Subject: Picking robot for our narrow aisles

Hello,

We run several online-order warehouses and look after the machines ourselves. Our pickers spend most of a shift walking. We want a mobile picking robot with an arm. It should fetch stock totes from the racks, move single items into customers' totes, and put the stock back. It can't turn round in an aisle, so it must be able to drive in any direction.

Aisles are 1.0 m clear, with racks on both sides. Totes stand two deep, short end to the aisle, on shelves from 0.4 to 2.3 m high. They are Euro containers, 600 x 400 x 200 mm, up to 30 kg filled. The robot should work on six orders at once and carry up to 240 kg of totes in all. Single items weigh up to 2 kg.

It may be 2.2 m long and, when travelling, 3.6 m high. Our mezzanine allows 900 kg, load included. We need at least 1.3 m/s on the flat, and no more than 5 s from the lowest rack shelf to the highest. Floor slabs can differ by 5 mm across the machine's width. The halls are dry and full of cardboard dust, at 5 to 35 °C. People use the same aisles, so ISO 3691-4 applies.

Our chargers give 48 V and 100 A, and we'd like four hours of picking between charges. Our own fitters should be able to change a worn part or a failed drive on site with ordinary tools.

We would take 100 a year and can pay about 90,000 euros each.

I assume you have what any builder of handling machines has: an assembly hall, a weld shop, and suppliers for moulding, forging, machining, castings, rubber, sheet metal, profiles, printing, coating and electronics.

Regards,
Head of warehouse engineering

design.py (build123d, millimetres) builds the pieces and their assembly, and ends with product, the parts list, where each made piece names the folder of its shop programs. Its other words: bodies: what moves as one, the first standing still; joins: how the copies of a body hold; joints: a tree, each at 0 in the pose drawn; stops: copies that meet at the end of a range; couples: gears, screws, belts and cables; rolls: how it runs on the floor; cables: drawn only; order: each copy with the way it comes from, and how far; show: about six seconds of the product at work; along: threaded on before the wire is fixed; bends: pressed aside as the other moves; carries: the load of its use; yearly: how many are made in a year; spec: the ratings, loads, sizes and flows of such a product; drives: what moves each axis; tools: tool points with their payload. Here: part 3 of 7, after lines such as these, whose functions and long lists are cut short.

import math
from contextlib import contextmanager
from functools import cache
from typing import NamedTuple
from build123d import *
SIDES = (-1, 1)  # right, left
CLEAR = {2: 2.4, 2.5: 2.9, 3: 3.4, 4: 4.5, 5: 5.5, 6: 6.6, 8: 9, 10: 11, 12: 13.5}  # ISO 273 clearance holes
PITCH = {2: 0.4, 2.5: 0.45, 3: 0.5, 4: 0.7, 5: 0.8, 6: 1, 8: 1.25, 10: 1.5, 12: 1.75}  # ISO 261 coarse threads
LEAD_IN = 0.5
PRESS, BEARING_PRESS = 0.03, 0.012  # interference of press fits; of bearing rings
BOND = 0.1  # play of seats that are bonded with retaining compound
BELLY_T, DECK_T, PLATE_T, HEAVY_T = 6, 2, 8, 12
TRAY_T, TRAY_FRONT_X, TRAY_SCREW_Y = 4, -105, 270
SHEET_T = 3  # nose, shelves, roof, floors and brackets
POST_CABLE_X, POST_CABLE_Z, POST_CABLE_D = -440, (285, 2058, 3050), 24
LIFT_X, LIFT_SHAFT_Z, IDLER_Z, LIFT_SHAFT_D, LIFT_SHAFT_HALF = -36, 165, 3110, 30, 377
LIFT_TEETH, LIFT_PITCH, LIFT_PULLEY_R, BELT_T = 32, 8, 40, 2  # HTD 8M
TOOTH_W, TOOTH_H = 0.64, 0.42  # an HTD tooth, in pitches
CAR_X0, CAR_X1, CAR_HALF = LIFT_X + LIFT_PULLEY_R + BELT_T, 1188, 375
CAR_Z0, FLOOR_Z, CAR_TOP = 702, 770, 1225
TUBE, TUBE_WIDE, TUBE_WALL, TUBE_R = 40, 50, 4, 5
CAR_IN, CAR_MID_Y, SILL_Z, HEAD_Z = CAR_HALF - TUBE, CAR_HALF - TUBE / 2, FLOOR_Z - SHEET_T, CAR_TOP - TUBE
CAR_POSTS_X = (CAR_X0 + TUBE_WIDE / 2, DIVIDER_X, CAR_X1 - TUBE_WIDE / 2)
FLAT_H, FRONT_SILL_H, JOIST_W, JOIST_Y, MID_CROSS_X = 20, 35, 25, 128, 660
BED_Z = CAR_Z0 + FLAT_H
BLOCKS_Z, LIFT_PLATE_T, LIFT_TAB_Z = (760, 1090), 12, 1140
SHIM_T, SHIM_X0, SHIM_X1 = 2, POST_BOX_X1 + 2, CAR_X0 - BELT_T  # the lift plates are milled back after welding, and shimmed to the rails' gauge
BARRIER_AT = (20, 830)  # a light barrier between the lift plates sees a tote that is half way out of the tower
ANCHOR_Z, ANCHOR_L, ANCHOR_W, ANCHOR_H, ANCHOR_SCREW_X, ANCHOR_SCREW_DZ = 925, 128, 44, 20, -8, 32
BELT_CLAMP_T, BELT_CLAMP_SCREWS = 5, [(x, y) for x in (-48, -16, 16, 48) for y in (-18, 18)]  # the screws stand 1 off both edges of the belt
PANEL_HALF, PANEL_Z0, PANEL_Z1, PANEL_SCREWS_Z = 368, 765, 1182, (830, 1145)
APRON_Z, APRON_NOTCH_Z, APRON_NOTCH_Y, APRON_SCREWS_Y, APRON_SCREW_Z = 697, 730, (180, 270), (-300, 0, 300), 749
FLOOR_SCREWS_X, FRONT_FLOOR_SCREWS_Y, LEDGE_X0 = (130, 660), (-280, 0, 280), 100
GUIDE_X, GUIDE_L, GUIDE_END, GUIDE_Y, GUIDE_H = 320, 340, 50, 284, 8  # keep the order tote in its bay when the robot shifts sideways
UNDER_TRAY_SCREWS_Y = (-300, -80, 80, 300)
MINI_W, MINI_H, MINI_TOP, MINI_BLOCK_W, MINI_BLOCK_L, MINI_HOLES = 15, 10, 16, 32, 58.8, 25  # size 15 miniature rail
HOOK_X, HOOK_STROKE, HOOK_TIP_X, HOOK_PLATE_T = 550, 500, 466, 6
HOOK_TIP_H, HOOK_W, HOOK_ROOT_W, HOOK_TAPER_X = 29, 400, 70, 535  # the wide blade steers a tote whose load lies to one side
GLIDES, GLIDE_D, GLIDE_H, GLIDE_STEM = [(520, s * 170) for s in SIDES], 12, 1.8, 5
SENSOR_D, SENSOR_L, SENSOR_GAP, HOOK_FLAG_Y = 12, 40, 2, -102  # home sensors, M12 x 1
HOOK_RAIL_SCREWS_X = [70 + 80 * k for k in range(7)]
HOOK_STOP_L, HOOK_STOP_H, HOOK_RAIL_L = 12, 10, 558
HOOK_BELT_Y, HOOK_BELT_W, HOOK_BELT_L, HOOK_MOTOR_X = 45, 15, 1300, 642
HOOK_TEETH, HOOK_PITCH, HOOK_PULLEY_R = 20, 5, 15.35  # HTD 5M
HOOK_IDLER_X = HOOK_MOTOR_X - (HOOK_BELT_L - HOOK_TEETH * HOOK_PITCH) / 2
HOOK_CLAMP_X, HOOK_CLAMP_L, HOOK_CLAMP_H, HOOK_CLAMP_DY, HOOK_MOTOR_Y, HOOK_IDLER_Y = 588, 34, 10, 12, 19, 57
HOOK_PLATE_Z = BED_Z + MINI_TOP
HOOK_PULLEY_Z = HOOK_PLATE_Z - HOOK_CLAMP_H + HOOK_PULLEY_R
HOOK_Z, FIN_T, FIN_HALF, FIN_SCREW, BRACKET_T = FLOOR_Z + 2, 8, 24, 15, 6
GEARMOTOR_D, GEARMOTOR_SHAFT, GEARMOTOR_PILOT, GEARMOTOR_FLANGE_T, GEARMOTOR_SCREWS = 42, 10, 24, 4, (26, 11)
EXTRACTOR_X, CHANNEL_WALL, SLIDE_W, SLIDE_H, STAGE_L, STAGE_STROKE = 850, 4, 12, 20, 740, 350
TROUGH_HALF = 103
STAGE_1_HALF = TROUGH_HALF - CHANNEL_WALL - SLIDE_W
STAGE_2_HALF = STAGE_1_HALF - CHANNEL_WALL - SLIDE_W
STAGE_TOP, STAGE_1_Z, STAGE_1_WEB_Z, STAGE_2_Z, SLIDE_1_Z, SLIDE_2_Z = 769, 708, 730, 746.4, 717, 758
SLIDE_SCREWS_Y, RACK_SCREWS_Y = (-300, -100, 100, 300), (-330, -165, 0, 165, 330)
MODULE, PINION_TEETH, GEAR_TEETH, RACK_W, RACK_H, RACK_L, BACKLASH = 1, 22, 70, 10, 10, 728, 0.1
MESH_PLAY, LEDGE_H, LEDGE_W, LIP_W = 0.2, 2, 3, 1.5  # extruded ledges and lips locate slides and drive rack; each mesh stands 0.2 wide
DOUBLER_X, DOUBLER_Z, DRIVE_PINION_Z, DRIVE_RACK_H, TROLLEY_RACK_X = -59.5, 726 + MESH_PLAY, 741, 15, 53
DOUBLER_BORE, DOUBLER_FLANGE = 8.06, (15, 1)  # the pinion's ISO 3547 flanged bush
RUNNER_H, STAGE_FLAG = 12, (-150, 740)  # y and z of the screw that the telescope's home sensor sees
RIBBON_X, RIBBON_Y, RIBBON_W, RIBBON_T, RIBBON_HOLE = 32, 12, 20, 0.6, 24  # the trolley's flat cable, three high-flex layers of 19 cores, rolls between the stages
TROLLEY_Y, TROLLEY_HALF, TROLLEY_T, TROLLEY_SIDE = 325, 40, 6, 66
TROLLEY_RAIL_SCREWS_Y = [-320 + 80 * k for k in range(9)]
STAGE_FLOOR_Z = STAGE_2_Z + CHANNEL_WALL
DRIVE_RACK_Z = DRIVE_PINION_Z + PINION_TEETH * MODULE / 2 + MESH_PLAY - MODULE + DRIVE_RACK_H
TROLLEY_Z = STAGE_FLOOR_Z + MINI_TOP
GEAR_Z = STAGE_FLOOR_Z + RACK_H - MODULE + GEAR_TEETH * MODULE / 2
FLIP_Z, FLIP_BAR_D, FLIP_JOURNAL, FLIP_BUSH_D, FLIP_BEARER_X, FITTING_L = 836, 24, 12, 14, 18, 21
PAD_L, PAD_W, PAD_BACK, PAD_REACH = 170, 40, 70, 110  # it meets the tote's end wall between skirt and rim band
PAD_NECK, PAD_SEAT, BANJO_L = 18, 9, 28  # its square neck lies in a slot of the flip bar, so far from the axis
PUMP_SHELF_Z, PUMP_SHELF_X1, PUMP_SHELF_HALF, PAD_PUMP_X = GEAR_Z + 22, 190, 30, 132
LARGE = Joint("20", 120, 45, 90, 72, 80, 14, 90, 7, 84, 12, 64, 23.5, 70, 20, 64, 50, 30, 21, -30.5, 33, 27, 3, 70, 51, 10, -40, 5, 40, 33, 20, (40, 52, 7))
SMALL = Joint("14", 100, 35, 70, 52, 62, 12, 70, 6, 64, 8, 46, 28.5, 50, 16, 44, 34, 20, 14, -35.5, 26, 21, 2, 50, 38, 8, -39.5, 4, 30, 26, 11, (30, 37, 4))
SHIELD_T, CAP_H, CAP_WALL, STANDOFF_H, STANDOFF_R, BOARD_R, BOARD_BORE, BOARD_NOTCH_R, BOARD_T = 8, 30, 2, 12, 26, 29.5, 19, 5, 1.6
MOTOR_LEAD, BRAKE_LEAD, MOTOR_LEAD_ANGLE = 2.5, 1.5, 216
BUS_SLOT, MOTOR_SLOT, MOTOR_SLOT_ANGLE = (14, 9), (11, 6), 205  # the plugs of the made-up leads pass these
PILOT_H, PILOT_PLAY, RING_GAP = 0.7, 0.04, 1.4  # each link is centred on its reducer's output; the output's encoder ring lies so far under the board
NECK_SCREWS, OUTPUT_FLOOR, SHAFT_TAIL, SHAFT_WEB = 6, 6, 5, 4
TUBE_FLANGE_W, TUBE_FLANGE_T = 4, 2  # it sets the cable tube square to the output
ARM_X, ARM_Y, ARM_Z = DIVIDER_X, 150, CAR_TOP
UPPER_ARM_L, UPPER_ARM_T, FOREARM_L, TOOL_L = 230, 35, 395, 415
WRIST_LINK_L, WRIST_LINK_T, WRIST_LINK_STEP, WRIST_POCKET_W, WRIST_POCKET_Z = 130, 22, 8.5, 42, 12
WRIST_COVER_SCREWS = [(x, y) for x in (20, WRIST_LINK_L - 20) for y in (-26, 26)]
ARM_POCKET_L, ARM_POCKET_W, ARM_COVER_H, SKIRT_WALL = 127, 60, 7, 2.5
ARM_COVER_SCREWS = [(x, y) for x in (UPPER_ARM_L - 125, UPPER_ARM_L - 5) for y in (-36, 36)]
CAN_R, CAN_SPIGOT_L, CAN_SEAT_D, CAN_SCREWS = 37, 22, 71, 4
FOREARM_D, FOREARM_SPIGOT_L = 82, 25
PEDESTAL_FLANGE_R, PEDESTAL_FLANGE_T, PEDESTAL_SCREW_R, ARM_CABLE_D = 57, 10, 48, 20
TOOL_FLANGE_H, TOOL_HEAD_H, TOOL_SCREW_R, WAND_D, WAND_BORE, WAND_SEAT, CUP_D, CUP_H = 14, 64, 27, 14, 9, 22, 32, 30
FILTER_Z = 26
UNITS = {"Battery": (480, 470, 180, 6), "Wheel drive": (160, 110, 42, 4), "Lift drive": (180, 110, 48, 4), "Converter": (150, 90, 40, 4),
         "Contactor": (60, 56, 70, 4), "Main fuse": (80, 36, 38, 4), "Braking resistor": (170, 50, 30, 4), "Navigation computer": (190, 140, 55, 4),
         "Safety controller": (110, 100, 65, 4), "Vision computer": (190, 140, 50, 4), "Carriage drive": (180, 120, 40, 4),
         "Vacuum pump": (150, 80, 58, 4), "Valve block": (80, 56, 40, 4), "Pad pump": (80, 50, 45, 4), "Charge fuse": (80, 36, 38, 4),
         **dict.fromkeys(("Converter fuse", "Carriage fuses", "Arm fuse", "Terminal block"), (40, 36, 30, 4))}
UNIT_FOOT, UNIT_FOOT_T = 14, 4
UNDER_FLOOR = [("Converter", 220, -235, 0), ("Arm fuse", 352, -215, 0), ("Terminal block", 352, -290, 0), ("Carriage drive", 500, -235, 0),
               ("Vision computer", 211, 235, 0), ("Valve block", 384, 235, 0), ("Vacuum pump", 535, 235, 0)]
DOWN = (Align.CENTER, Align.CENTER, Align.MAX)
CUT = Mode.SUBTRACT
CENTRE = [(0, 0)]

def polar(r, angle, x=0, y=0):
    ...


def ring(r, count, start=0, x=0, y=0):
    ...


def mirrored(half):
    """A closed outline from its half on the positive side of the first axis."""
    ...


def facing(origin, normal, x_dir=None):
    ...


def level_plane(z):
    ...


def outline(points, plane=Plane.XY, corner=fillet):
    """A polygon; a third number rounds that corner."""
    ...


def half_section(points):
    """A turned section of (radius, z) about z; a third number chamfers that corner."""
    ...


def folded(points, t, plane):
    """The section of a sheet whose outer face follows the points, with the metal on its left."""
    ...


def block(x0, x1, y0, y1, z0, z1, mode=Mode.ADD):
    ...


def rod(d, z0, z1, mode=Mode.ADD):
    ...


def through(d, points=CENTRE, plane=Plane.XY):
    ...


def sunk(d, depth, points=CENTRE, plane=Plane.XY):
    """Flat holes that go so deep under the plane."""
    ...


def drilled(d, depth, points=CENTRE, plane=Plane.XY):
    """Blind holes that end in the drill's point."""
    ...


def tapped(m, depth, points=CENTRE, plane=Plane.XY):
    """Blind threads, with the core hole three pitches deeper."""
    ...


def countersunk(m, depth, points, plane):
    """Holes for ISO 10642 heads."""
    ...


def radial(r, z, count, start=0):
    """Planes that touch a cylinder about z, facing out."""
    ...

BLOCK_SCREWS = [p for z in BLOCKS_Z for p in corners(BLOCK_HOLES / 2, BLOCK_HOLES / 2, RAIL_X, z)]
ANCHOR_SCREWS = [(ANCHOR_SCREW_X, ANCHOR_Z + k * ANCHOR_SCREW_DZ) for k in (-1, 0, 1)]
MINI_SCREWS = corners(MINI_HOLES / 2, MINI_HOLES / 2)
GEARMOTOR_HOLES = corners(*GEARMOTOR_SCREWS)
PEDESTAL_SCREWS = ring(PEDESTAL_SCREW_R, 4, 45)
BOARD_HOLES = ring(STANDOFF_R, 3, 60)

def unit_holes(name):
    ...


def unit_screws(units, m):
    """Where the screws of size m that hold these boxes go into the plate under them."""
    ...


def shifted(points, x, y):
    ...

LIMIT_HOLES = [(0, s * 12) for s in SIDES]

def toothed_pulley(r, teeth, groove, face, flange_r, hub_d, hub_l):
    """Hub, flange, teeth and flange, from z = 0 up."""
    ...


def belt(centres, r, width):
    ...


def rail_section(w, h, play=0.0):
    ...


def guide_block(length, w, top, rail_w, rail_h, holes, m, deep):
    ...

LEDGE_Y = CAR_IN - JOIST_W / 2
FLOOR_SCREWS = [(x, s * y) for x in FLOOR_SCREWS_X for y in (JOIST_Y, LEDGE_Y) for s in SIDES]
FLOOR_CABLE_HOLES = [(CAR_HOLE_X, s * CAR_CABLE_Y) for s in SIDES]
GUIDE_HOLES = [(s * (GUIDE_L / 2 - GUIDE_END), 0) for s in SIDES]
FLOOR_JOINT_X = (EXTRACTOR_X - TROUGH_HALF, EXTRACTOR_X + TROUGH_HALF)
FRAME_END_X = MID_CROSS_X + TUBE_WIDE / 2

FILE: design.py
def lift_plate(side):
    """Drawn in the robot's x and z; the face that bears on the shim is milled."""
    x1, face = CAR_X0 + TUBE_WIDE, 0 if side > 0 else LIFT_PLATE_T
    with BuildPart() as plate:
        extrude(outline([(SHIM_X0, BED_Z, 8), (x1, BED_Z), (x1, HEAD_Z), (CAR_X0, HEAD_Z), (CAR_X0, LIFT_TAB_Z), (SHIM_X0, LIFT_TAB_Z, 5)]), LIFT_PLATE_T)
        block(SHIM_X0, CAR_X0, BED_Z, LIFT_TAB_Z, face, face + side * SHIM_T, CUT)
        through(CLEAR[8], BLOCK_SCREWS)
        through(CLEAR[6], ANCHOR_SCREWS)
        through(4, shifted(LIMIT_HOLES, *BARRIER_AT))
    return plate.part


def make_lift_plate_left():
    return lift_plate(1)


def make_lift_plate_right():
    return lift_plate(-1)


def make_lift_shim():  # cut 1.5 to 2.5 thick, to suit the gauge that is measured between the blocks
    with BuildPart() as shim:
        block(SHIM_X0, SHIM_X1, BED_Z, LIFT_TAB_Z, 0, SHIM_T)
        through(CLEAR[10], BLOCK_SCREWS)
        through(CLEAR[8], ANCHOR_SCREWS)
    return shim.part


def toothed_jaw(length, w, h, pitch):
    """A block with the belt's tooth gaps across its top, z = 0."""
    block(-length / 2, length / 2, -w / 2, w / 2, -h, 0)
    with GridLocations(pitch, 0, int(length / pitch) - 1, 1):
        Box(TOOTH_W * pitch, w, TOOTH_H * pitch, align=DOWN, mode=CUT)


def make_belt_anchor():  # takes seven teeth of each of the lift belt's ends
    with BuildPart() as anchor:
        toothed_jaw(ANCHOR_L, ANCHOR_W, ANCHOR_H, LIFT_PITCH)
        tapped(6, 16, [(z - ANCHOR_Z, x - LIFT_X - LIFT_PULLEY_R) for x, z in ANCHOR_SCREWS], Plane.XZ.offset(ANCHOR_W / 2))
        tapped(4, 12, BELT_CLAMP_SCREWS, level_plane(-TOOTH_H * LIFT_PITCH))
    return anchor.part


def make_belt_clamp():  # squeezes the belt's back into the anchor
    with BuildPart() as clamp:
        block(-ANCHOR_L / 2, ANCHOR_L / 2, -ANCHOR_W / 2, ANCHOR_W / 2, 0, BELT_CLAMP_T)
        through(CLEAR[4], BELT_CLAMP_SCREWS)
    return clamp.part


def make_rear_floor():
    half, x0 = CAR_IN - 0.5, CAR_X0 + TUBE_WIDE + 1
    left = [(CAR_X0, half - LIFT_PLATE_T), (x0, half - LIFT_PLATE_T), (x0, half), (FLOOR_JOINT_X[0] + CHANNEL_WALL, half)]
    with BuildPart() as floor:
        extrude(outline([*left, *((x, -y) for x, y in reversed(left))]), SHEET_T)
        with BuildSketch():
            with Locations((HOOK_X - HOOK_STROKE / 2, 0)):
                SlotOverall(HOOK_STROKE + 2 * FIN_HALF + 12, FIN_T + 2)
        extrude(amount=SHEET_T, mode=CUT)
        through(POST_CABLE_D, FLOOR_CABLE_HOLES)
        countersunk(4, SHEET_T, FLOOR_SCREWS, Plane.XY.offset(SHEET_T))
        through(CLEAR[4], [p for s in SIDES for p in shifted(GUIDE_HOLES, GUIDE_X, s * LEDGE_Y)])
    return floor.part


def make_tote_guide():  # both ends lead in, so that one piece serves both sides
    half, back, face = GUIDE_L / 2, JOIST_W / 2 - 2, GUIDE_Y - LEDGE_Y
    with BuildPart() as guide:
        extrude(outline(mirrored([(half - GUIDE_END, face, 20), (half, face / 2, 3), (half, back, 3)])), GUIDE_H)
        countersunk(4, GUIDE_H, GUIDE_HOLES, level_plane(GUIDE_H))
    return guide.part


def make_front_floor():
    with BuildPart() as floor:
        block(FLOOR_JOINT_X[1] - CHANNEL_WALL, CAR_X1, 0.5 - CAR_IN, CAR_IN - 0.5, 0, SHEET_T)
        countersunk(4, SHEET_T, [(CAR_POSTS_X[2], y) for y in FRONT_FLOOR_SCREWS_Y], Plane.XY.offset(SHEET_T))
    return floor.part


UNDER_TRAY_SCREWS = [(x, y) for x in (CAR_POSTS_X[0], MID_CROSS_X) for y in UNDER_TRAY_SCREWS_Y]
PANEL_SCREWS = [(s * CAR_MID_Y, z) for s in SIDES for z in PANEL_SCREWS_Z]


def make_under_tray():  # the frame's welds over it are dressed flush
    with BuildPart() as tray:
        block(CAR_X0 + 4, FRAME_END_X, 2 - CAR_IN, CAR_IN - 2, 0, TRAY_T)
        through(CLEAR[4], UNDER_TRAY_SCREWS)
        through(4, unit_screws(UNDER_FLOOR, 4))
    return tray.part


def make_front_panel():
    with BuildPart() as panel:
        extrude(outline(mirrored([(PANEL_HALF, PANEL_Z0, 3), (PANEL_HALF, PANEL_Z1, 3)])), SHEET_T)
        through(CLEAR[5], PANEL_SCREWS)  # wide, so that the acrylic can grow with heat
    return panel.part


def make_apron():
    with BuildPart() as apron:
        extrude(outline(mirrored([(APRON_NOTCH_Y[0], APRON_NOTCH_Z, 30), (APRON_NOTCH_Y[1], APRON_Z, 30), (CAR_HALF, APRON_Z, 5), (CAR_HALF, PANEL_Z0 - 1)])), SHEET_T)
        through(CLEAR[4], [(y, APRON_SCREW_Z) for y in APRON_SCREWS_Y])
    return apron.part


# ================================================================ order tote hook, all under the floor but the hook itself
HOOK_CLAMP_HOLES = [(0, s * HOOK_CLAMP_DY) for s in SIDES]
FIN_HOLES = [(HOOK_X + s * FIN_SCREW, 0) for s in SIDES]


def make_hook_plate():
    x0, x1, x2, y1 = HOOK_X - 28, HOOK_CLAMP_X - HOOK_CLAMP_L / 2, HOOK_CLAMP_X + HOOK_CLAMP_L / 2, HOOK_BELT_Y + HOOK_CLAMP_DY + 6
    with BuildPart() as plate:
        extrude(outline([(x0, -20, 3), (HOOK_X - 8, -20, 4), (HOOK_X - 8, HOOK_FLAG_Y, 2), (HOOK_X + 8, HOOK_FLAG_Y, 2), (HOOK_X + 8, -20, 4),  # the home sensor's flag
                         (HOOK_X + 28, -20, 3), (x2, 20, 3), (x2, y1, 3), (x1, y1, 3), (x1, 20, 4), (x0, 20, 3)]), HOOK_PLATE_T)
        through(CLEAR[3], shifted(MINI_SCREWS, HOOK_X, 0))
        through(CLEAR[4], shifted(HOOK_CLAMP_HOLES, HOOK_CLAMP_X, HOOK_BELT_Y))
    return plate.part


def make_hook_fin():
    with BuildPart() as fin:
        block(HOOK_X - FIN_HALF, HOOK_X + FIN_HALF, HOOK_PLATE_Z + HOOK_PLATE_T, HOOK_Z, 0, FIN_T)
        tapped(4, 10, shifted(FIN_HOLES, 0, -FIN_T / 2), facing((0, HOOK_Z, 0), (0, 1, 0), (1, 0, 0)))
    return fin.part


def make_tote_hook():
    root = HOOK_X + FIN_HALF
    with BuildPart() as hook:
        extrude(folded([(HOOK_TIP_X, HOOK_TIP_H), (HOOK_TIP_X, 0), (root, 0)], SHEET_T, Plane.XZ), HOOK_W / 2, both=True)
        for s in SIDES:
            extrude(outline([(HOOK_TAPER_X, s * HOOK_W / 2), (root, s * HOOK_W / 2), (root, s * HOOK_ROOT_W / 2)]), SHEET_T, mode=CUT)
        countersunk(4, SHEET_T, FIN_HOLES, Plane.XY.offset(SHEET_T))
        through(GLIDE_STEM, GLIDES)
    return hook.part


def make_hook_glide():
    """Its head bears under z = 0."""
    with BuildPart() as glide:
        revolve(half_section([(0, -GLIDE_H), (GLIDE_D / 2, -GLIDE_H, 1), (GLIDE_D / 2, 0), (GLIDE_STEM / 2 + PRESS, 0), (GLIDE_STEM / 2 + PRESS, SHEET_T, LEAD_IN), (0, SHEET_T)]), Axis.Z)
    return glide.part


def make_hook_belt_jaw():
    with BuildPart() as jaw:
        toothed_jaw(HOOK_CLAMP_L, 2 * HOOK_CLAMP_DY + 12, HOOK_CLAMP_H, HOOK_PITCH)
        through(CLEAR[4], HOOK_CLAMP_HOLES)
    return jaw.part


def make_hook_belt_cap():
    with BuildPart() as cap:
        block(-HOOK_CLAMP_L / 2, HOOK_CLAMP_L / 2, -HOOK_CLAMP_DY - 6, HOOK_CLAMP_DY + 6, -4, 0)
        through(4, HOOK_CLAMP_HOLES)
    return cap.part


def make_hook_stop():
    with BuildPart() as stop:
        block(-HOOK_STOP_L / 2, HOOK_STOP_L / 2, -14, 14, 0, HOOK_STOP_H)
        through(CLEAR[4])
    return stop.part


def motor_plate(below, above=21):
    with BuildPart() as plate:
        extrude(outline(mirrored([(34, -below), (34, above, 4)])), BRACKET_T)
        through(GEARMOTOR_PILOT + 0.4)
        through(4, GEARMOTOR_HOLES)
    return plate.part


def make_hook_motor_plate():  # the motor's shaft drops in through the slot
    with BuildPart() as plate:
        add(motor_plate(HOOK_PULLEY_Z - BED_Z))
        block(-6, 6, 0, GEARMOTOR_D, 0, BRACKET_T, CUT)
    return plate.part


def make_hook_idler_plate():  # the slot tensions the belt
    with BuildPart() as plate:
        extrude(outline(mirrored([(18, BED_Z - HOOK_PULLEY_Z), (18, 12, 5)])), BRACKET_T)
        with BuildSketch():
            SlotCenterToCenter(8, 6)
        extrude(amount=BRACKET_T, mode=CUT)
    return plate.part


def make_hook_belt():
    return belt(HOOK_MOTOR_X - HOOK_IDLER_X, HOOK_PULLEY_R, HOOK_BELT_W)


def shaft_section(bore, flat):
    """A gearmotor's shaft has a flat 1 deep, toward +x."""
    with BuildSketch() as hole:
        Circle(bore / 2)
        if flat:
            with Locations((bore - 1, 0)):
                Rectangle(bore, bore, mode=CUT)
    return hole.sketch


def make_hook_pulley():
    with BuildPart() as pulley:
        add(toothed_pulley(HOOK_PULLEY_R, HOOK_TEETH, 3.2, HOOK_BELT_W + 2, 18, 23, 8))
        extrude(shaft_section(GEARMOTOR_SHAFT, True), 2 * HOOK_BELT_W, mode=CUT)
        sunk(4, 9, plane=radial(11.5, 4, 1)[0])
    return pulley.part


def make_hook_idler():
    with BuildPart() as idler:
        add(toothed_pulley(HOOK_PULLEY_R, HOOK_TEETH, 3.2, HOOK_BELT_W + 2, 18, 20, 1))
        through(10.2)
    return idler.part


def make_hook_idler_sleeve():
    with BuildPart() as sleeve:
        rod(10, -1, 23)
        through(5.1)
    return sleeve.part


def mini_rail(length, screws):
    with BuildPart() as rail:
        extrude(rail_section(MINI_W, MINI_H), length / 2, both=True)
        through(3.5, [(x, 0) for x in screws])
        sunk(6, 4.5, [(x, 0) for x in screws], Plane.XY.offset(MINI_H))
    return rail.part


def make_hook_rail():
    return mini_rail(HOOK_RAIL_L, [x - HOOK_X + HOOK_STROKE / 2 for x in HOOK_RAIL_SCREWS_X])


def make_mini_block():
    return guide_block(MINI_BLOCK_L, MINI_BLOCK_W, MINI_TOP, MINI_W, MINI_H, MINI_HOLES, 3, 4.5)


def make_gearmotor(length):
    """Its flange bears on z = 0."""
    with BuildPart() as motor:
        with BuildSketch():
            RectangleRounded(64, 40, 4)
        extrude(amount=-GEARMOTOR_FLANGE_T)
        r = GEARMOTOR_D / 2
        revolve(half_section([(0, -length), (r - 2, -length, 1), (r - 2, -48), (r, -48, 1), (r, -GEARMOTOR_FLANGE_T), (0, -GEARMOTOR_FLANGE_T)]), Axis.Z)
        rod(GEARMOTOR_PILOT, 0, 2)
        rod(GEARMOTOR_SHAFT + 0.2, -10, 2, CUT)
        through(CLEAR[4], GEARMOTOR_HOLES)
    return motor.part


def make_gearmotor_shaft(length):
    with BuildPart() as shaft:
        rod(GEARMOTOR_SHAFT, -9.8, length)
        block(GEARMOTOR_SHAFT / 2 - 1, GEARMOTOR_SHAFT, -5, 5, 4, length, CUT)  # flat
    return shaft.part


# ================================================================ stock tote extractor: sections lie across x and run along y
def channel(half, z0, z1, web_z, seat=None, lips=()):
    """seat: the top of the ledge that a slide's channel stands on; lips: the underside and width of each lip on the outside."""
    inner = half - CHANNEL_WALL
    under = [(inner, web_z, 1), (inner, z0)] if web_z > z0 else []
    outside = [p for z, w in lips for p in ((half, z), (half + w, z), (half + w, z + LEDGE_H), (half, z + LEDGE_H))]
    floor = web_z + CHANNEL_WALL
    foot = [(inner, seat - LEDGE_H), (inner, floor, 1)] if seat and seat - LEDGE_H > floor else []
    inside = [(inner, seat), (inner - LEDGE_W, seat), (inner - LEDGE_W, max(floor, seat - LEDGE_H)), *foot] if seat else [(inner, floor, 1)]
    return outline(mirrored([*under, (half, z0, 0.5), *outside, (half, z1), (inner, z1), *inside]), Plane.XZ)


def underside(z):
    return facing((0, 0, z), (0, 0, -1), (1, 0, 0))


def make_extractor_trough():
    leg = Plane.YZ.offset(TROUGH_HALF)
    with BuildPart() as trough:
        extrude(channel(TROUGH_HALF, CAR_Z0, SILL_Z, CAR_Z0, SLIDE_1_Z - SLIDE_H / 2), CAR_HALF, both=True)
        through(CLEAR[4], [(y, SLIDE_1_Z) for y in SLIDE_SCREWS_Y], Plane.YZ)
        countersunk(4, CHANNEL_WALL, [(DOUBLER_X, y) for y in RACK_SCREWS_Y], underside(CAR_Z0))
        sunk(GEARMOTOR_PILOT + 0.4, CHANNEL_WALL, [(0, DRIVE_PINION_Z)], leg)
        sunk(4, CHANNEL_WALL, shifted(GEARMOTOR_HOLES, 0, DRIVE_PINION_Z), leg)
        sunk(SENSOR_D, CHANNEL_WALL, [STAGE_FLAG], Plane.YZ.offset(CHANNEL_WALL - TROUGH_HALF))
        through(RIBBON_HOLE, [(RIBBON_X, RIBBON_Y)])
    return trough.part


RIB_X1 = DOUBLER_X - RACK_W / 2 - 0.5
RIB_X0, PINION_WINDOW, PINION_WINDOW_R = RIB_X1 - 8, (50, 38), 6.5


def make_first_stage():
    with BuildPart() as stage:
        extrude(channel(STAGE_1_HALF, STAGE_1_Z, STAGE_TOP, STAGE_1_WEB_Z, SLIDE_2_Z - SLIDE_H / 2, [(SLIDE_1_Z + RUNNER_H / 2, LIP_W), (DRIVE_RACK_Z, LEDGE_W)]), STAGE_L / 2, both=True)
        block(RIB_X0, RIB_X1, -STAGE_L / 2, STAGE_L / 2, DOUBLER_Z - 5, STAGE_1_WEB_Z)
        with BuildSketch(Plane.XY.offset(STAGE_1_WEB_Z)):  # the doubling pinion reaches through
            with Locations((RIB_X1 + PINION_WINDOW[0] / 2, 0)):
                RectangleRounded(*PINION_WINDOW, PINION_WINDOW_R)
        extrude(amount=CHANNEL_WALL, mode=CUT)
        through(CLEAR[4], [(y, z) for y in SLIDE_SCREWS_Y for z in (SLIDE_1_Z, SLIDE_2_Z)], Plane.YZ)
        leg = facing((-STAGE_1_HALF, 0, DOUBLER_Z), (-1, 0, 0))
        sunk(6, STAGE_1_HALF + RIB_X1, plane=leg)
        sunk(7, CHANNEL_WALL + LIP_W, plane=leg.offset(LIP_W))  # the tap passes
        sunk(5, CHANNEL_WALL, [STAGE_FLAG], Plane.YZ.offset(CHANNEL_WALL - STAGE_1_HALF))
        through(RIBBON_HOLE, [(RIBBON_X, RIBBON_Y)])
    return stage.part


def make_stage_skirt():  # carries the sill's line across the extractor; the racks pass through its notches
    half, x0, x1, low, high = STAGE_1_HALF, DOUBLER_X - RACK_W / 2 - 1, DOUBLER_X + RACK_W / 2 + 1, STAGE_1_Z + RACK_H - 1, STAGE_1_WEB_Z + CHANNEL_WALL
    with BuildPart() as skirt:
        block(-half, half, STAGE_1_Z, STAGE_2_Z - 1, 0, CAR_HALF - STAGE_L / 2)
        block(x0, x1, STAGE_1_Z, low, 0, CAR_HALF, CUT)
        block(x0, x1, high, STAGE_2_Z, 0, CAR_HALF, CUT)
    return skirt.part


def make_second_stage():
    with BuildPart() as stage:
        extrude(channel(STAGE_2_HALF, STAGE_2_Z, STAGE_TOP, STAGE_2_Z, lips=[(SLIDE_2_Z + RUNNER_H / 2, LIP_W)]), STAGE_L / 2, both=True)
        through(CLEAR[4], [(y, SLIDE_2_Z) for y in SLIDE_SCREWS_Y], Plane.YZ)
        countersunk(4, CHANNEL_WALL, [(DOUBLER_X, y) for y in RACK_SCREWS_Y], Plane.XY.offset(STAGE_FLOOR_Z))
        countersunk(4, CHANNEL_WALL, [(TROLLEY_RACK_X, y) for y in RACK_SCREWS_Y], underside(STAGE_2_Z))
        through(3, [(0, y) for y in TROLLEY_RAIL_SCREWS_Y])
        through(RIBBON_HOLE, [(RIBBON_X, RIBBON_Y)])
    return stage.part


STAGE_END_Y = TROLLEY_Y + TROLLEY_HALF


def make_stage_end():  # stops the trolley
    with BuildPart() as end:
        extrude(outline(mirrored([(STAGE_2_HALF - CHANNEL_WALL, STAGE_FLOOR_Z, 1.5), (STAGE_2_HALF - CHANNEL_WALL, STAGE_TOP)])), STAGE_L / 2 - STAGE_END_Y)
    return end.part


def make_slide_channel():
    """Two-way ball slide: its back is x = 0."""
    with BuildPart() as outer:
        block(0, SLIDE_W - 2, -STAGE_L / 2, STAGE_L / 2, -SLIDE_H / 2, SLIDE_H / 2)
        block(4, SLIDE_W, -STAGE_L / 2, STAGE_L / 2, -RUNNER_H / 2 - 0.1, RUNNER_H / 2 + 0.1, CUT)
        through(4, [(y, 0) for y in SLIDE_SCREWS_Y], Plane.YZ)
    return outer.part


def make_slide_runner():
    with BuildPart() as inner:
        block(5, SLIDE_W, -STAGE_L / 2, STAGE_L / 2, -RUNNER_H / 2, RUNNER_H / 2)
        through(4, [(y, 0) for y in SLIDE_SCREWS_Y], Plane.YZ)
    return inner.part


def rack(h):
    """Along y, back on z = 0, a tooth gap at y = 0."""
    pitch, slope = math.pi * MODULE, math.tan(math.radians(20))
    gap, count = pitch / 4 + BACKLASH / 2, int(RACK_L / 2 / pitch) - 1
    tip, root = gap + MODULE * slope, gap - 1.25 * MODULE * slope
    teeth = [(k * pitch + u, z) for k in range(-count, count + 1) for u, z in ((-tip, h), (-root, h - 2.25 * MODULE), (root, h - 2.25 * MODULE), (tip, h))]
    extrude(outline([(-RACK_L / 2, 0), (-RACK_L / 2, h), *teeth, (RACK_L / 2, h), (RACK_L / 2, 0)], Plane.YZ.offset(-RACK_W / 2)), RACK_W)


def make_rack():
    with BuildPart() as bar:
        rack(RACK_H)
        sunk(4, 6.8, [(0, y) for y in RACK_SCREWS_Y], underside(0))
    return bar.part


def make_drive_rack():
    holes = [(y, DRIVE_RACK_Z - SLIDE_2_Z) for y in SLIDE_SCREWS_Y]
    with BuildPart() as bar:
        rack(DRIVE_RACK_H)
        through(CLEAR[4], holes, Plane.YZ)
        sunk(7.5, 4, holes, Plane.YZ.offset(RACK_W / 2))
    return bar.part


def spur_gear(teeth, bore, flat):
    """20 degree involute, a tooth along +x, centred on z = 0."""
    pitch_r = teeth * MODULE / 2
    base_r = pitch_r * math.cos(math.radians(20))

    def involute(r):
        angle = math.acos(min(base_r / r, 1))
        return math.tan(angle) - angle

    radii = [pitch_r + k * MODULE for k in (-1.25, -0.6, 0, 0.5, 1)]
    flank = [(r, math.degrees((math.pi * MODULE - BACKLASH) / 4 / pitch_r + involute(pitch_r) - involute(r))) for r in radii]
    tooth = [*((r, -a) for r, a in flank), *reversed(flank)]
    hole = shaft_section(bore, flat)
    with BuildPart() as gear:
        with BuildSketch(Plane.XY.offset(-RACK_W / 2)):
            Polygon(*(polar(r, a + 360 * k / teeth) for k in range(teeth) for r, a in tooth), align=None)
            add(hole, mode=CUT)
        extrude(amount=RACK_W)
    return gear.part


def make_drive_pinion():
    return spur_gear(PINION_TEETH, GEARMOTOR_SHAFT + BOND / 2, True)


def make_doubling_pinion():  # the flange of its bush runs against the screw's head
    gear = spur_gear(PINION_TEETH, DOUBLER_BORE, False)
    with BuildPart() as pinion:
        add(gear)
        rod(DOUBLER_FLANGE[0], RACK_W / 2, RACK_W / 2 + DOUBLER_FLANGE[1])
        through(DOUBLER_BORE)
    return pinion.part

def make_trolley_gear():
    return spur_gear(GEAR_TEETH, GEARMOTOR_SHAFT + BOND / 2, True)


def make_trolley_rail():
    return mini_rail(RACK_L, TROLLEY_RAIL_SCREWS_Y)


def make_trolley_plate():
    with BuildPart() as plate:
        with BuildSketch():
            RectangleRounded(2 * TROLLEY_SIDE, 2 * TROLLEY_HALF, 4)
            with Locations((TROLLEY_RACK_X, 0)):
                RectangleRounded(RACK_W + 3, 64, 1, mode=CUT)
            with Locations((RIBBON_X, TROLLEY_HALF)):
                RectangleRounded(RIBBON_W + 2, 14, 1, mode=CUT)  # the flat cable comes up
        extrude(amount=TROLLEY_T)
        through(CLEAR[3], MINI_SCREWS)
    return plate.part


def make_trolley_cheek():
    return motor_plate(GEAR_Z - TROLLEY_Z - TROLLEY_T, PUMP_SHELF_Z - GEAR_Z)


def make_pump_shelf():
    with BuildPart() as shelf:
        extrude(outline([(TROLLEY_SIDE - BRACKET_T, -PUMP_SHELF_HALF), (PUMP_SHELF_X1, -PUMP_SHELF_HALF, 5), (PUMP_SHELF_X1, PUMP_SHELF_HALF, 5), (TROLLEY_SIDE - BRACKET_T, PUMP_SHELF_HALF)]), BRACKET_T)
        through(4, shifted(unit_holes("Pad pump"), PAD_PUMP_X, 0))
    return shelf.part


def make_flip_cheek():
    return motor_plate(FLIP_Z - TROLLEY_Z - TROLLEY_T)


def make_flip_bearer():
    below = FLIP_Z - TROLLEY_Z - TROLLEY_T
    with BuildPart() as bearer:
        extrude(outline(mirrored([(26, -below), (14, 15, 10)])), BRACKET_T)
        through(FLIP_BUSH_D)
    return bearer.part


FLIP_BAR_X0, FLIP_SET_X, FLIP_SOCKET = BRACKET_T + 1 - TROLLEY_SIDE, -51, 17


def make_flip_bar():
    """Along z. The pad's neck is keyed in one slot, the banjo bolt's head bears in the other; the air is drawn through the journal, where the hose's swivel sits."""
    r, journal, shoulder, end = FLIP_BAR_D / 2, (FLIP_JOURNAL - 0.05) / 2, FLIP_BEARER_X - 1.5, FLIP_BEARER_X + BRACKET_T + 0.5
    with BuildPart() as bar:
        revolve(half_section([(0, FLIP_BAR_X0), (r, FLIP_BAR_X0, LEAD_IN), (r, shoulder, LEAD_IN), (journal, shoulder), (journal, end, LEAD_IN), (0, end)]), Axis.Z)
        drilled(GEARMOTOR_SHAFT, FLIP_SOCKET, plane=underside(FLIP_BAR_X0))
        sunk(4, r, plane=radial(r, FLIP_SET_X, 1)[0])
        for s in SIDES:
            block(s * PAD_SEAT, s * r, -r, r, -PAD_NECK / 2 - 0.05, PAD_NECK / 2 + 0.05, CUT)
        through(10.2, plane=Plane.YZ)
        sunk(6 - PITCH[6], end - 2, plane=level_plane(end))
        sunk(6, 8, plane=level_plane(end))
    return bar.part


def make_banjo_bolt():
    """Its head bears on z = 0; a waist and a cross hole lead into its bore."""
    with BuildPart() as bolt:
        revolve(half_section([(2.5, -BANJO_L), (5, -BANJO_L), (5, -PAD_SEAT - 3), (4, -PAD_SEAT - 3), (4, 3 - PAD_SEAT), (5, 3 - PAD_SEAT), (5, 0), (0, 0), (0, 3 - PAD_SEAT), (2.5, 3 - PAD_SEAT)]), Axis.Z)
        extrude(hexagon(14), 6)
        through(4.5, [(0, -PAD_SEAT)], Plane.YZ)
    return bolt.part


def make_suction_pad():
    """Oval bellows pad; z is the distance from the flip bar's axis."""
    with BuildPart() as pad:
        block(-PAD_NECK / 2, PAD_NECK / 2, -PAD_NECK / 2, PAD_NECK / 2, PAD_SEAT, PAD_BACK)
        for z0, z1, less in ((0, 10, 2), (10, 16, 12), (16, 22, 2), (22, 28, 12), (28, 34, 6), (34, PAD_REACH - PAD_BACK, 0)):
            with BuildSketch(level_plane(PAD_BACK + z0)):
                SlotOverall(PAD_L - less, PAD_W - less)
            extrude(amount=z1 - z0)
        for z0, less in ((10, 18), (36, 5)):
            with BuildSketch(level_plane(PAD_BACK + z0)):
                SlotOverall(PAD_L - less, PAD_W - less)
            extrude(amount=PAD_REACH, mode=CUT)
        through(5)
        rod(10, PAD_SEAT, PAD_SEAT + 13, CUT)
    return pad.part


def make_hose_swivel():
    with BuildPart() as fitting:
        rod(6, -6, 0)
        extrude(hexagon(10), 5)
        rod(11, 5, FITTING_L)
        through(4)
        sunk(6.2, 9, plane=level_plane(FITTING_L))
    return fitting.part


# ================================================================ arm: joint modules in two sizes
def skirt(j):
    """How far the next link reaches down over the reducer's nose: to just above its screws' heads."""
    return j.out_z - j.flange_t - 3.5


def rear(j):
    return -j.length - SHIELD_T


def neck_thread(j):
    return 4 if j is LARGE else 3


def shield_screws(j):
    return ring(j.stator / 2 + 3.5, 4, 45)


def brake_screws(j):
    """Seen from the rear."""
    return ring(j.stator / 2 - 4, 3, 90)


def bus_slot_x(j):
    return j.stator / 2 + 2.5


def bus_slot(j, plane=Plane.XY):
    """The way for the cable from joint to joint, and for the brake's lead; in a housing it is open to the bore."""
    with BuildSketch(plane) as sketch:
        with Locations((bus_slot_x(j), 0)):
            SlotOverall(*BUS_SLOT, rotation=90)
    return sketch.sketch


def bus_slot_depth(j):
    return j.length - j.r - 6


def motor_slot_at(j):
    return polar(j.stator / 2 - 2, MOTOR_SLOT_ANGLE)


def motor_slot(j, plane=Plane.XY):
    """The way for the motor's lead and plug, through brake and end shield."""
    with BuildSketch(plane) as sketch:
        with Locations(motor_slot_at(j)):
            SlotOverall(*MOTOR_SLOT, rotation=MOTOR_SLOT_ANGLE + 90)
    return sketch.sketch


def neck_plane(j):
    """z runs from the barrel's axis out along the neck."""
    return facing((0, 0, -j.r), (1, 0, 0), (0, 1, 0))


def joint_seats(j):
    """The bores for reducer and stator, and the threads in both end faces."""
    body, stator = j.body / 2 + 0.01, j.stator / 2 + 0.025
    revolve(half_section([(0, 0), (body, 0), (body, j.stack_z), (stator, j.stack_z), (stator, -j.length), (0, -j.length)]), Axis.Z, mode=CUT)
    tapped(3, 7.5, ring(j.flange_pcd / 2, j.screws))
    tapped(2.5, 8, shield_screws(j), underside(-j.length))


def joint_shell(j):
    """The barrel, and the neck that flares out of it."""
    waist, seat = j.spigot / 2 - 2, j.neck - j.hub
    with BuildPart() as shell:
        rod(2 * j.r, -j.length, 0)
        neck = half_section([(0, 0), (waist, 0), (waist, j.r / 2), (j.r, seat + 4), (j.r, j.neck + skirt(j)), (0, j.neck + skirt(j))])
        revolve(neck_plane(j) * neck, Axis((0, 0, -j.r), (1, 0, 0)))
        fillet(shell.edges().filter_by(GeomType.BSPLINE), 2)
    return shell.part


def neck_room(j, stock=0.0):
    """What is hollow in the neck; with stock, as it is cast."""
    seat, end, bore, throat = j.neck - j.hub, j.neck + skirt(j), j.spigot / 2 + 0.03 - stock, j.r / 2 - 5
    mouth = [(j.spigot / 2 - 4, seat + stock)] * bool(stock) + [(bore, seat + stock), (bore, end)]
    with BuildPart() as room:
        revolve(neck_plane(j) * half_section([(0, 0), (throat, 0), (throat, j.r - 6), (j.spigot / 2 - 4, seat), *mouth, (0, end)]), Axis((0, 0, -j.r), (1, 0, 0)))
    return room.part


def make_joint_housing(j):
    with BuildPart() as housing:
        add(joint_shell(j))
        add(neck_room(j), mode=CUT)
        joint_seats(j)
        for spot in radial(j.r, j.neck - j.hub / 2, NECK_SCREWS):
            countersunk(neck_thread(j), 10, CENTRE, Plane(neck_plane(j).location * spot.location))
        extrude(bus_slot(j, level_plane(-j.length)), bus_slot_depth(j), mode=CUT)
    return housing.part


CAN_SCREW_Z, CAN_SEAT_L = CAN_SPIGOT_L / 2 - SMALL.length, CAN_SPIGOT_L + SHIELD_T + 2
CAN_S = FOREARM_L - SMALL.neck - SMALL.out_z  # from the elbow's axis to the roll joint's seat
FOREARM_S0, FOREARM_S1 = LARGE.neck - LARGE.hub, CAN_S - SMALL.length + CAN_SPIGOT_L


def make_roll_housing():
    j, spigot = SMALL, CAN_SEAT_D / 2 - 0.04
    with BuildPart() as can:
        revolve(half_section([(0, 0), (CAN_R, 0, 2), (CAN_R, CAN_SPIGOT_L - j.length), (spigot, CAN_SPIGOT_L - j.length), (spigot, -j.length, LEAD_IN), (0, -j.length)]), Axis.Z)
        joint_seats(j)
        for spot in radial(CAN_SEAT_D / 2, CAN_SCREW_Z, CAN_SCREWS, 22.5):
            sunk(4, 12, plane=spot)
    return can.part


def make_forearm_tube():
    r, spigot, shoulder = FOREARM_D / 2, LARGE.spigot / 2, FOREARM_S0 + FOREARM_SPIGOT_L
    with BuildPart() as tube:
        revolve(half_section([(SMALL.r, FOREARM_S0), (spigot, FOREARM_S0, 1), (spigot, shoulder), (r, shoulder), (r, FOREARM_S1), (SMALL.r, FOREARM_S1)]), Axis.Z)
        sunk(CAN_SEAT_D, CAN_SEAT_L, plane=level_plane(FOREARM_S1))
        for spot in radial(spigot, LARGE.neck - LARGE.hub / 2, NECK_SCREWS):
            sunk(4, 10, plane=spot)
        for spot in radial(r, CAN_S + CAN_SCREW_Z, CAN_SCREWS, 112.5):
            countersunk(4, 10, CENTRE, spot)
    return tube.part


def make_pedestal():
    """z runs from the pad on the carriage's rail to the base joint's neck."""
    r, bore, end = LARGE.spigot / 2, LARGE.spigot / 2 - 7, CAR_IN - HEAVY_T - ARM_Y - LARGE.neck + LARGE.hub
    with BuildPart() as pedestal:
        revolve(half_section([(bore, 0, LEAD_IN), (PEDESTAL_FLANGE_R, 0, LEAD_IN), (PEDESTAL_FLANGE_R, PEDESTAL_FLANGE_T, 1), (r, PEDESTAL_FLANGE_T), (r, end, 1), (bore, end, LEAD_IN)]), Axis.Z)
        through(CLEAR[6], PEDESTAL_SCREWS)
        for spot in radial(r, end - LARGE.hub / 2, NECK_SCREWS):
            sunk(4, 10, plane=spot)
    return pedestal.part


def tube_r(j):
    return j.bore / 2 - 1


def output_seat(j):
    """From the axis out: the cable tube's seat, room for the end of the input shaft, and the pilot. The output face is z = 0."""
    pilot = (j.out_d + PILOT_PLAY) / 2
    return [(tube_r(j) + BOND / 2, OUTPUT_FLOOR), (tube_r(j) + BOND / 2, 2), (j.shaft / 2 + 1, 2), (j.shaft / 2 + 1, 0), (pilot, 0), (pilot, -PILOT_H)]


def make_output_hub(j):
    r, pocket = j.spigot / 2, j.out_pcd / 2 + 4
    with BuildPart() as hub:
        revolve(half_section([*output_seat(j), (r, -PILOT_H), (r, j.hub, 1), (pocket, j.hub, LEAD_IN), (pocket, OUTPUT_FLOOR)]), Axis.Z)
        through(CLEAR[3], ring(j.out_pcd / 2, j.screws))
        for spot in radial(r, j.hub / 2, NECK_SCREWS, 90):
            tapped(neck_thread(j), neck_thread(j) + 2.5, plane=spot)
    return hub.part


def make_rotor_shaft(j):
    seat, tail, front, end, stack_end = (j.rotor_bore + BEARING_PRESS) / 2, (j.bearing[0] + BEARING_PRESS) / 2, j.in_z + 2, rear(j) - SHAFT_TAIL, j.stack_z - j.stack - 1
    step = [(seat, stack_end), (tail, stack_end)] if tail < seat else []
    with BuildPart() as shaft:
        revolve(half_section([(j.in_d / 2 + 0.01, front), (seat + 1.5, front, LEAD_IN), (seat + 1.5, j.stack_z), (seat, j.stack_z), *step, (tail, end, LEAD_IN), (j.hollow / 2, end),
                              (j.hollow / 2, j.in_z - SHAFT_WEB), (j.bore / 2, j.in_z - SHAFT_WEB), (j.bore / 2, j.in_z), (j.in_d / 2 + 0.01, j.in_z)]), Axis.Z)
        through(CLEAR[j.in_m], ring(j.in_pcd / 2, j.screws // 2))
    return shaft.part


def make_end_shield(j):
    seat, lip, nose, r = j.bearing[1] / 2, sum(j.bearing[:2]) / 4, j.bearing[2] - j.length, j.r - 0.1
    with BuildPart() as shield:
        revolve(half_section([(seat, nose, 0.3), (j.stator / 2, nose, LEAD_IN), (j.stator / 2, -j.length), (r, -j.length), (r, rear(j), LEAD_IN), (lip, rear(j)), (lip, -j.length), (seat, -j.length)]), Axis.Z)
        through(CLEAR[2.5], shield_screws(j) + brake_screws(j), underside(rear(j)))
        for slot in (bus_slot, motor_slot):
            extrude(slot(j, level_plane(rear(j))), nose - rear(j), mode=CUT)
        tapped(2.5, 4.5, BOARD_HOLES, underside(rear(j)))
    return shield.part


def make_cable_tube(j):  # turns with the output and carries its encoder ring
    r, end = tube_r(j), rear(j) - STANDOFF_H + RING_GAP - j.out_z
    with BuildPart() as tube:
        rod(2 * r, end, OUTPUT_FLOOR)
        rod(2 * (r + TUBE_FLANGE_W), OUTPUT_FLOOR, OUTPUT_FLOOR + TUBE_FLANGE_T)
        through(2 * r - 2)
    return tube.part


def dome(j, less):
    with BuildPart() as solid:
        revolve(outline([(0, 0), (j.r - less, 0), (j.r - less, CAP_H - less, 13 - less), (0, CAP_H + 3 - less)], Plane.XZ), Axis.Z)
    return solid.part


def make_joint_cap(j):
    """Stands on the end shield, z = 0, and clamps the board on its standoffs."""
    board_top = STANDOFF_H + BOARD_T
    with BuildPart() as cap:
        add(dome(j, 0))
        add(dome(j, CAP_WALL), mode=CUT)
        with Locations(*BOARD_HOLES):
            rod(7.2, board_top, 2 * CAP_H)
        add(dome(j, 0), mode=Mode.INTERSECT)
        through(CLEAR[2.5], BOARD_HOLES)
        sunk(5, CAP_H, BOARD_HOLES, Plane.XY.offset(board_top + 3 + CAP_H))
    return cap.part


def make_driver_board():
    with BuildPart() as board:
        with BuildSketch():
            Circle(BOARD_R)
            Circle(BOARD_BORE / 2, mode=CUT)
            with Locations((BOARD_R, 0)):
                Circle(BOARD_NOTCH_R, mode=CUT)  # the incoming cable and the brake's lead pass
            with Locations(polar(BOARD_R, -MOTOR_LEAD_ANGLE)):
                Circle(MOTOR_LEAD, mode=CUT)
        extrude(amount=BOARD_T)
        through(2.7, BOARD_HOLES)
    return board.part


def make_reducer_housing(j):
    with BuildPart() as case:
        revolve(half_section([(j.shaft / 2 + 0.45, -j.depth), (j.body / 2, -j.depth, 0.8), (j.body / 2, 0), (j.flange / 2, 0), (j.flange / 2, j.flange_t), (j.nose / 2, j.flange_t), (j.nose / 2, j.out_z - 1, 0.8),
                              (j.out_d / 2 + 0.45, j.out_z - 1), (j.out_d / 2 + 0.45, 2), (j.shaft / 2 + 0.45, 2)]), Axis.Z)
        through(3.5, ring(j.flange_pcd / 2, j.screws))
    return case.part


def make_reducer_output(j):
    with BuildPart() as disc:
        rod(j.out_d, 2.3, j.out_z)
        through(j.shaft + 0.9)
        sunk(3, 4.5, ring(j.out_pcd / 2, j.screws), Plane.XY.offset(j.out_z))
    return disc.part


def make_reducer_input(j):
    with BuildPart() as shaft:
        rod(j.shaft, j.in_z, j.out_z + 1)
        rod(j.in_d, j.in_z, -j.depth - 0.4)
        through(j.bore)
        sunk(j.in_m, 4.5, ring(j.in_pcd / 2, j.screws // 2), underside(j.in_z))
    return shaft.part


def make_stator(j):
    end = j.stack_z - j.stack
    with BuildPart() as stator:
        rod(j.stator, end, j.stack_z)
        rod(j.body - 2, end - j.winding, j.stack_z + j.winding)  # end windings
        rod(j.body - 4, end - j.winding - 2.5, end)  # Hall board
        through(j.gap)
    return stator.part


def make_rotor(j):
    with BuildPart() as rotor:
        rod(j.gap - 1.2, j.stack_z - j.stack, j.stack_z)
        through(j.rotor_bore + 0.06)
    return rotor.part


def make_brake_body(j):
    face = j.bearing[2] - j.length
    with BuildPart() as body:
        rod(j.stator - 2, face, face + j.brake)
        through(j.bearing[1] - 4)
        rod(j.stator - 14, face + j.brake - 5.2, face + j.brake - 1.8, CUT)  # the disc runs between armature and cover
        extrude(motor_slot(j, level_plane(face)), j.brake, mode=CUT)
        sunk(2.5, 6, brake_screws(j), underside(face))
    return body.part


def make_brake_disc(j):
    top = j.bearing[2] - j.length + j.brake
    with BuildPart() as disc:
        rod(j.stator - 15, top - 5, top - 2)
        rod(j.bearing[1] - 4.6, top - 9, top)
        through(j.bearing[0] + BOND)
    return disc.part


def make_motor_ring(j):
    """Its collar slides over the rotor shaft's tail."""
    z = rear(j) - SHAFT_TAIL
    with BuildPart() as magnet:
        revolve(half_section([(j.hollow / 2, z), (22, z), (22, z - 4), (18, z - 4), (18, z - 1.5), (j.hollow / 2, z - 1.5)]), Axis.Z)
        rod(j.bearing[0] + 4, z, z + SHAFT_TAIL - 1)
        rod(j.bearing[0] + BOND, z, z + SHAFT_TAIL, CUT)
    return magnet.part


def make_output_ring(j):
    z = rear(j) - STANDOFF_H + RING_GAP
    with BuildPart() as magnet:
        rod(33, z, z + 3)
        through(2 * tube_r(j) + BOND)
    return magnet.part


# ================================================================ arm: links and tool
def make_upper_arm():
    """Shoulder at the origin, elbow on x; the two ends are alike, turned over."""
    j, depth = LARGE, UPPER_ARM_T - skirt(LARGE) - OUTPUT_FLOOR
    with BuildPart() as arm:
        with BuildSketch():
            SlotCenterPoint((UPPER_ARM_L / 2, 0), (UPPER_ARM_L, 0), 2 * j.r)
        extrude(amount=UPPER_ARM_T)
        for end in (Location(), Pos(UPPER_ARM_L, 0, UPPER_ARM_T) * Rot(0, 180, 0)):
            face, back = Plane(end * Rot(180, 0, 0)), Plane(end * Pos(0, 0, UPPER_ARM_T))
            sunk(2 * (j.r - SKIRT_WALL), skirt(j) - PILOT_H, plane=face)
            sunk(j.out_d + PILOT_PLAY, skirt(j), plane=face)
            sunk(j.shaft + 2, skirt(j) + 2, plane=face)
            through(2 * tube_r(j) + BOND, plane=face)
            through(CLEAR[3], ring(j.out_pcd / 2, j.screws), face)
            with BuildSketch(back):  # cable way; the two meet in the middle
                SlotCenterPoint((ARM_POCKET_L / 2, 0), (ARM_POCKET_L, 0), ARM_POCKET_W)
            extrude(amount=-depth, mode=CUT)
            tapped(3, 7, [(UPPER_ARM_L - x, y) for x, y in ARM_COVER_SCREWS], back)
    return arm.part


def link_cover(x0, x1, r, pocket, holes):
    with BuildPart() as cover:
        with BuildSketch():
            SlotCenterPoint(((x0 + x1) / 2, 0), (x1, 0), 2 * r)
        extrude(amount=ARM_COVER_H)
        fillet(cover.faces().sort_by(Axis.Z)[-1].edges(), ARM_COVER_H - 1)
        with BuildSketch():
            SlotCenterPoint(((x0 + x1) / 2, 0), (x1, 0), pocket)
        extrude(amount=ARM_COVER_H - 2.5, mode=CUT)
        through(CLEAR[3], holes)
        sunk(6, ARM_COVER_H - 3, holes, Plane.XY.offset(ARM_COVER_H))
    return cover.part


def make_upper_arm_cover():
    return link_cover(UPPER_ARM_L - ARM_POCKET_L, UPPER_ARM_L, LARGE.r - 2, ARM_POCKET_W, ARM_COVER_SCREWS)


WRIST_HUB_Z = SMALL.neck - SMALL.r - SMALL.out_z  # puts the tool's axis in the forearm's plane


def make_wrist_link():
    """Its root bears on the wrist's output at the origin; its tip carries the tool joint's hub on the same side."""
    j, top, tip = SMALL, Plane.XY.offset(WRIST_LINK_T), [(WRIST_LINK_L, 0)]
    with BuildPart() as link:
        with BuildSketch(top):
            SlotCenterPoint((WRIST_LINK_L / 2, 0), tip[0], 2 * j.r)
        extrude(amount=WRIST_LINK_STEP - WRIST_LINK_T)
        rod(2 * j.r, -skirt(j), WRIST_LINK_STEP)
        with Locations(*tip):
            rod(j.out_d, WRIST_HUB_Z, WRIST_LINK_STEP)
        rod(2 * (j.r - SKIRT_WALL), -skirt(j), -PILOT_H, CUT)
        rod(j.out_d + PILOT_PLAY, -PILOT_H, 0, CUT)
        rod(j.shaft + 2, 0, 2, CUT)
        through(2 * tube_r(j) + BOND)
        through(12, tip)
        with BuildSketch(top):  # cable way
            SlotCenterPoint((WRIST_LINK_L / 2, 0), tip[0], WRIST_POCKET_W)
        extrude(amount=WRIST_POCKET_Z - WRIST_LINK_T, mode=CUT)
        rod(WRIST_POCKET_W, OUTPUT_FLOOR, WRIST_LINK_T, CUT)
        through(CLEAR[3], ring(j.out_pcd / 2, j.screws))
        tapped(3, 7, ring(j.out_pcd / 2, j.screws, 0, WRIST_LINK_L), underside(WRIST_HUB_Z))
        tapped(3, 7, WRIST_COVER_SCREWS, top)
    return link.part


def make_wrist_cover():
    return link_cover(0, WRIST_LINK_L, SMALL.r - 1, WRIST_POCKET_W, WRIST_COVER_SCREWS)


TOOL_SCREWS = ring(TOOL_SCREW_R, 3, 90)
TOOL_POCKET_R = SMALL.out_pcd / 2 + 4
WAND_L = TOOL_L - WRIST_LINK_L - SMALL.r - SMALL.out_z - TOOL_FLANGE_H - TOOL_HEAD_H + WAND_SEAT - CUP_H


def make_tool_flange():
    j = SMALL
    with BuildPart() as flange:
        revolve(half_section([*output_seat(j), (j.r - SKIRT_WALL, -PILOT_H), (j.r - SKIRT_WALL, -skirt(j)), (j.r, -skirt(j)), (j.r, TOOL_FLANGE_H, 3), (TOOL_POCKET_R, TOOL_FLANGE_H, LEAD_IN), (TOOL_POCKET_R, OUTPUT_FLOOR)]), Axis.Z)
        through(CLEAR[3], ring(j.out_pcd / 2, j.screws))
        tapped(4, 9, TOOL_SCREWS, Plane.XY.offset(TOOL_FLANGE_H))
    return flange.part


def make_tool_head():
    pilot, r = TOOL_POCKET_R - 0.03, 18
    with BuildPart() as head:
        revolve(half_section([(0, -3), (pilot, -3, LEAD_IN), (pilot, 0), (SMALL.r - 3, 0), (SMALL.r - 3, 8, 1), (r, 8), (r, FILTER_Z + 10), (WAND_D / 2 + 3, TOOL_HEAD_H), (0, TOOL_HEAD_H)]), Axis.Z)
        drilled(WAND_BORE - 1, TOOL_HEAD_H - FILTER_Z + 6, plane=Plane.XY.offset(TOOL_HEAD_H))
        sunk(WAND_D + 0.1, WAND_SEAT, plane=Plane.XY.offset(TOOL_HEAD_H))
        through(CLEAR[4], TOOL_SCREWS)
        sunk(10, r, plane=radial(r, FILTER_Z, 1, 270)[0])
    return head.part


def make_wand():
    with BuildPart() as wand:
        rod(WAND_D, 0, WAND_L)
        through(WAND_BORE)
        sunk(10, 10, plane=Plane.XY.offset(WAND_L))
    return wand.part


def make_suction_cup():
    r = CUP_D / 2
    with BuildPart() as cup:
        revolve(half_section([(2, -7), (5, -7), (5, 0), (7, 0), (7, 6), (9, 6), (r - 1, 12), (8, 19), (r, CUP_H - 1), (r, CUP_H), (r - 1.5, CUP_H), (6, 19), (r - 3.5, 12), (7, 8), (2, 8)]), Axis.Z)
    return cup.part


def make_vacuum_filter():
    with BuildPart() as bowl:
        revolve(half_section([(2.5, -8), (5, -8), (5, 3), (17, 3, 3), (17, 48, 5), (6, 48), (6, 56), (3.1, 56), (3.1, 46), (14, 44), (14, 7), (2.5, 7)]), Axis.Z)
    return bowl.part


# ================================================================ electrics, bought; each stands on z = 0
def make_unit(name):
    length, width, height, m = UNITS[name]
    with BuildPart() as unit:
        with BuildSketch():
            RectangleRounded(length, width, 4)
        extrude(amount=height)
        block(-length / 2 - UNIT_FOOT - m / 2, length / 2 + UNIT_FOOT + m / 2, -width / 2, width / 2, 0, UNIT_FOOT_T)
        through(CLEAR[m], unit_holes(name))
        if "drive" in name or "computer" in name:  # cooling ribs
            with Locations((0, 0, height)), GridLocations(0, 10, 1, width // 10 - 2):
                Box(length - 30, 5, 6, align=DOWN, mode=CUT)
    return unit.part
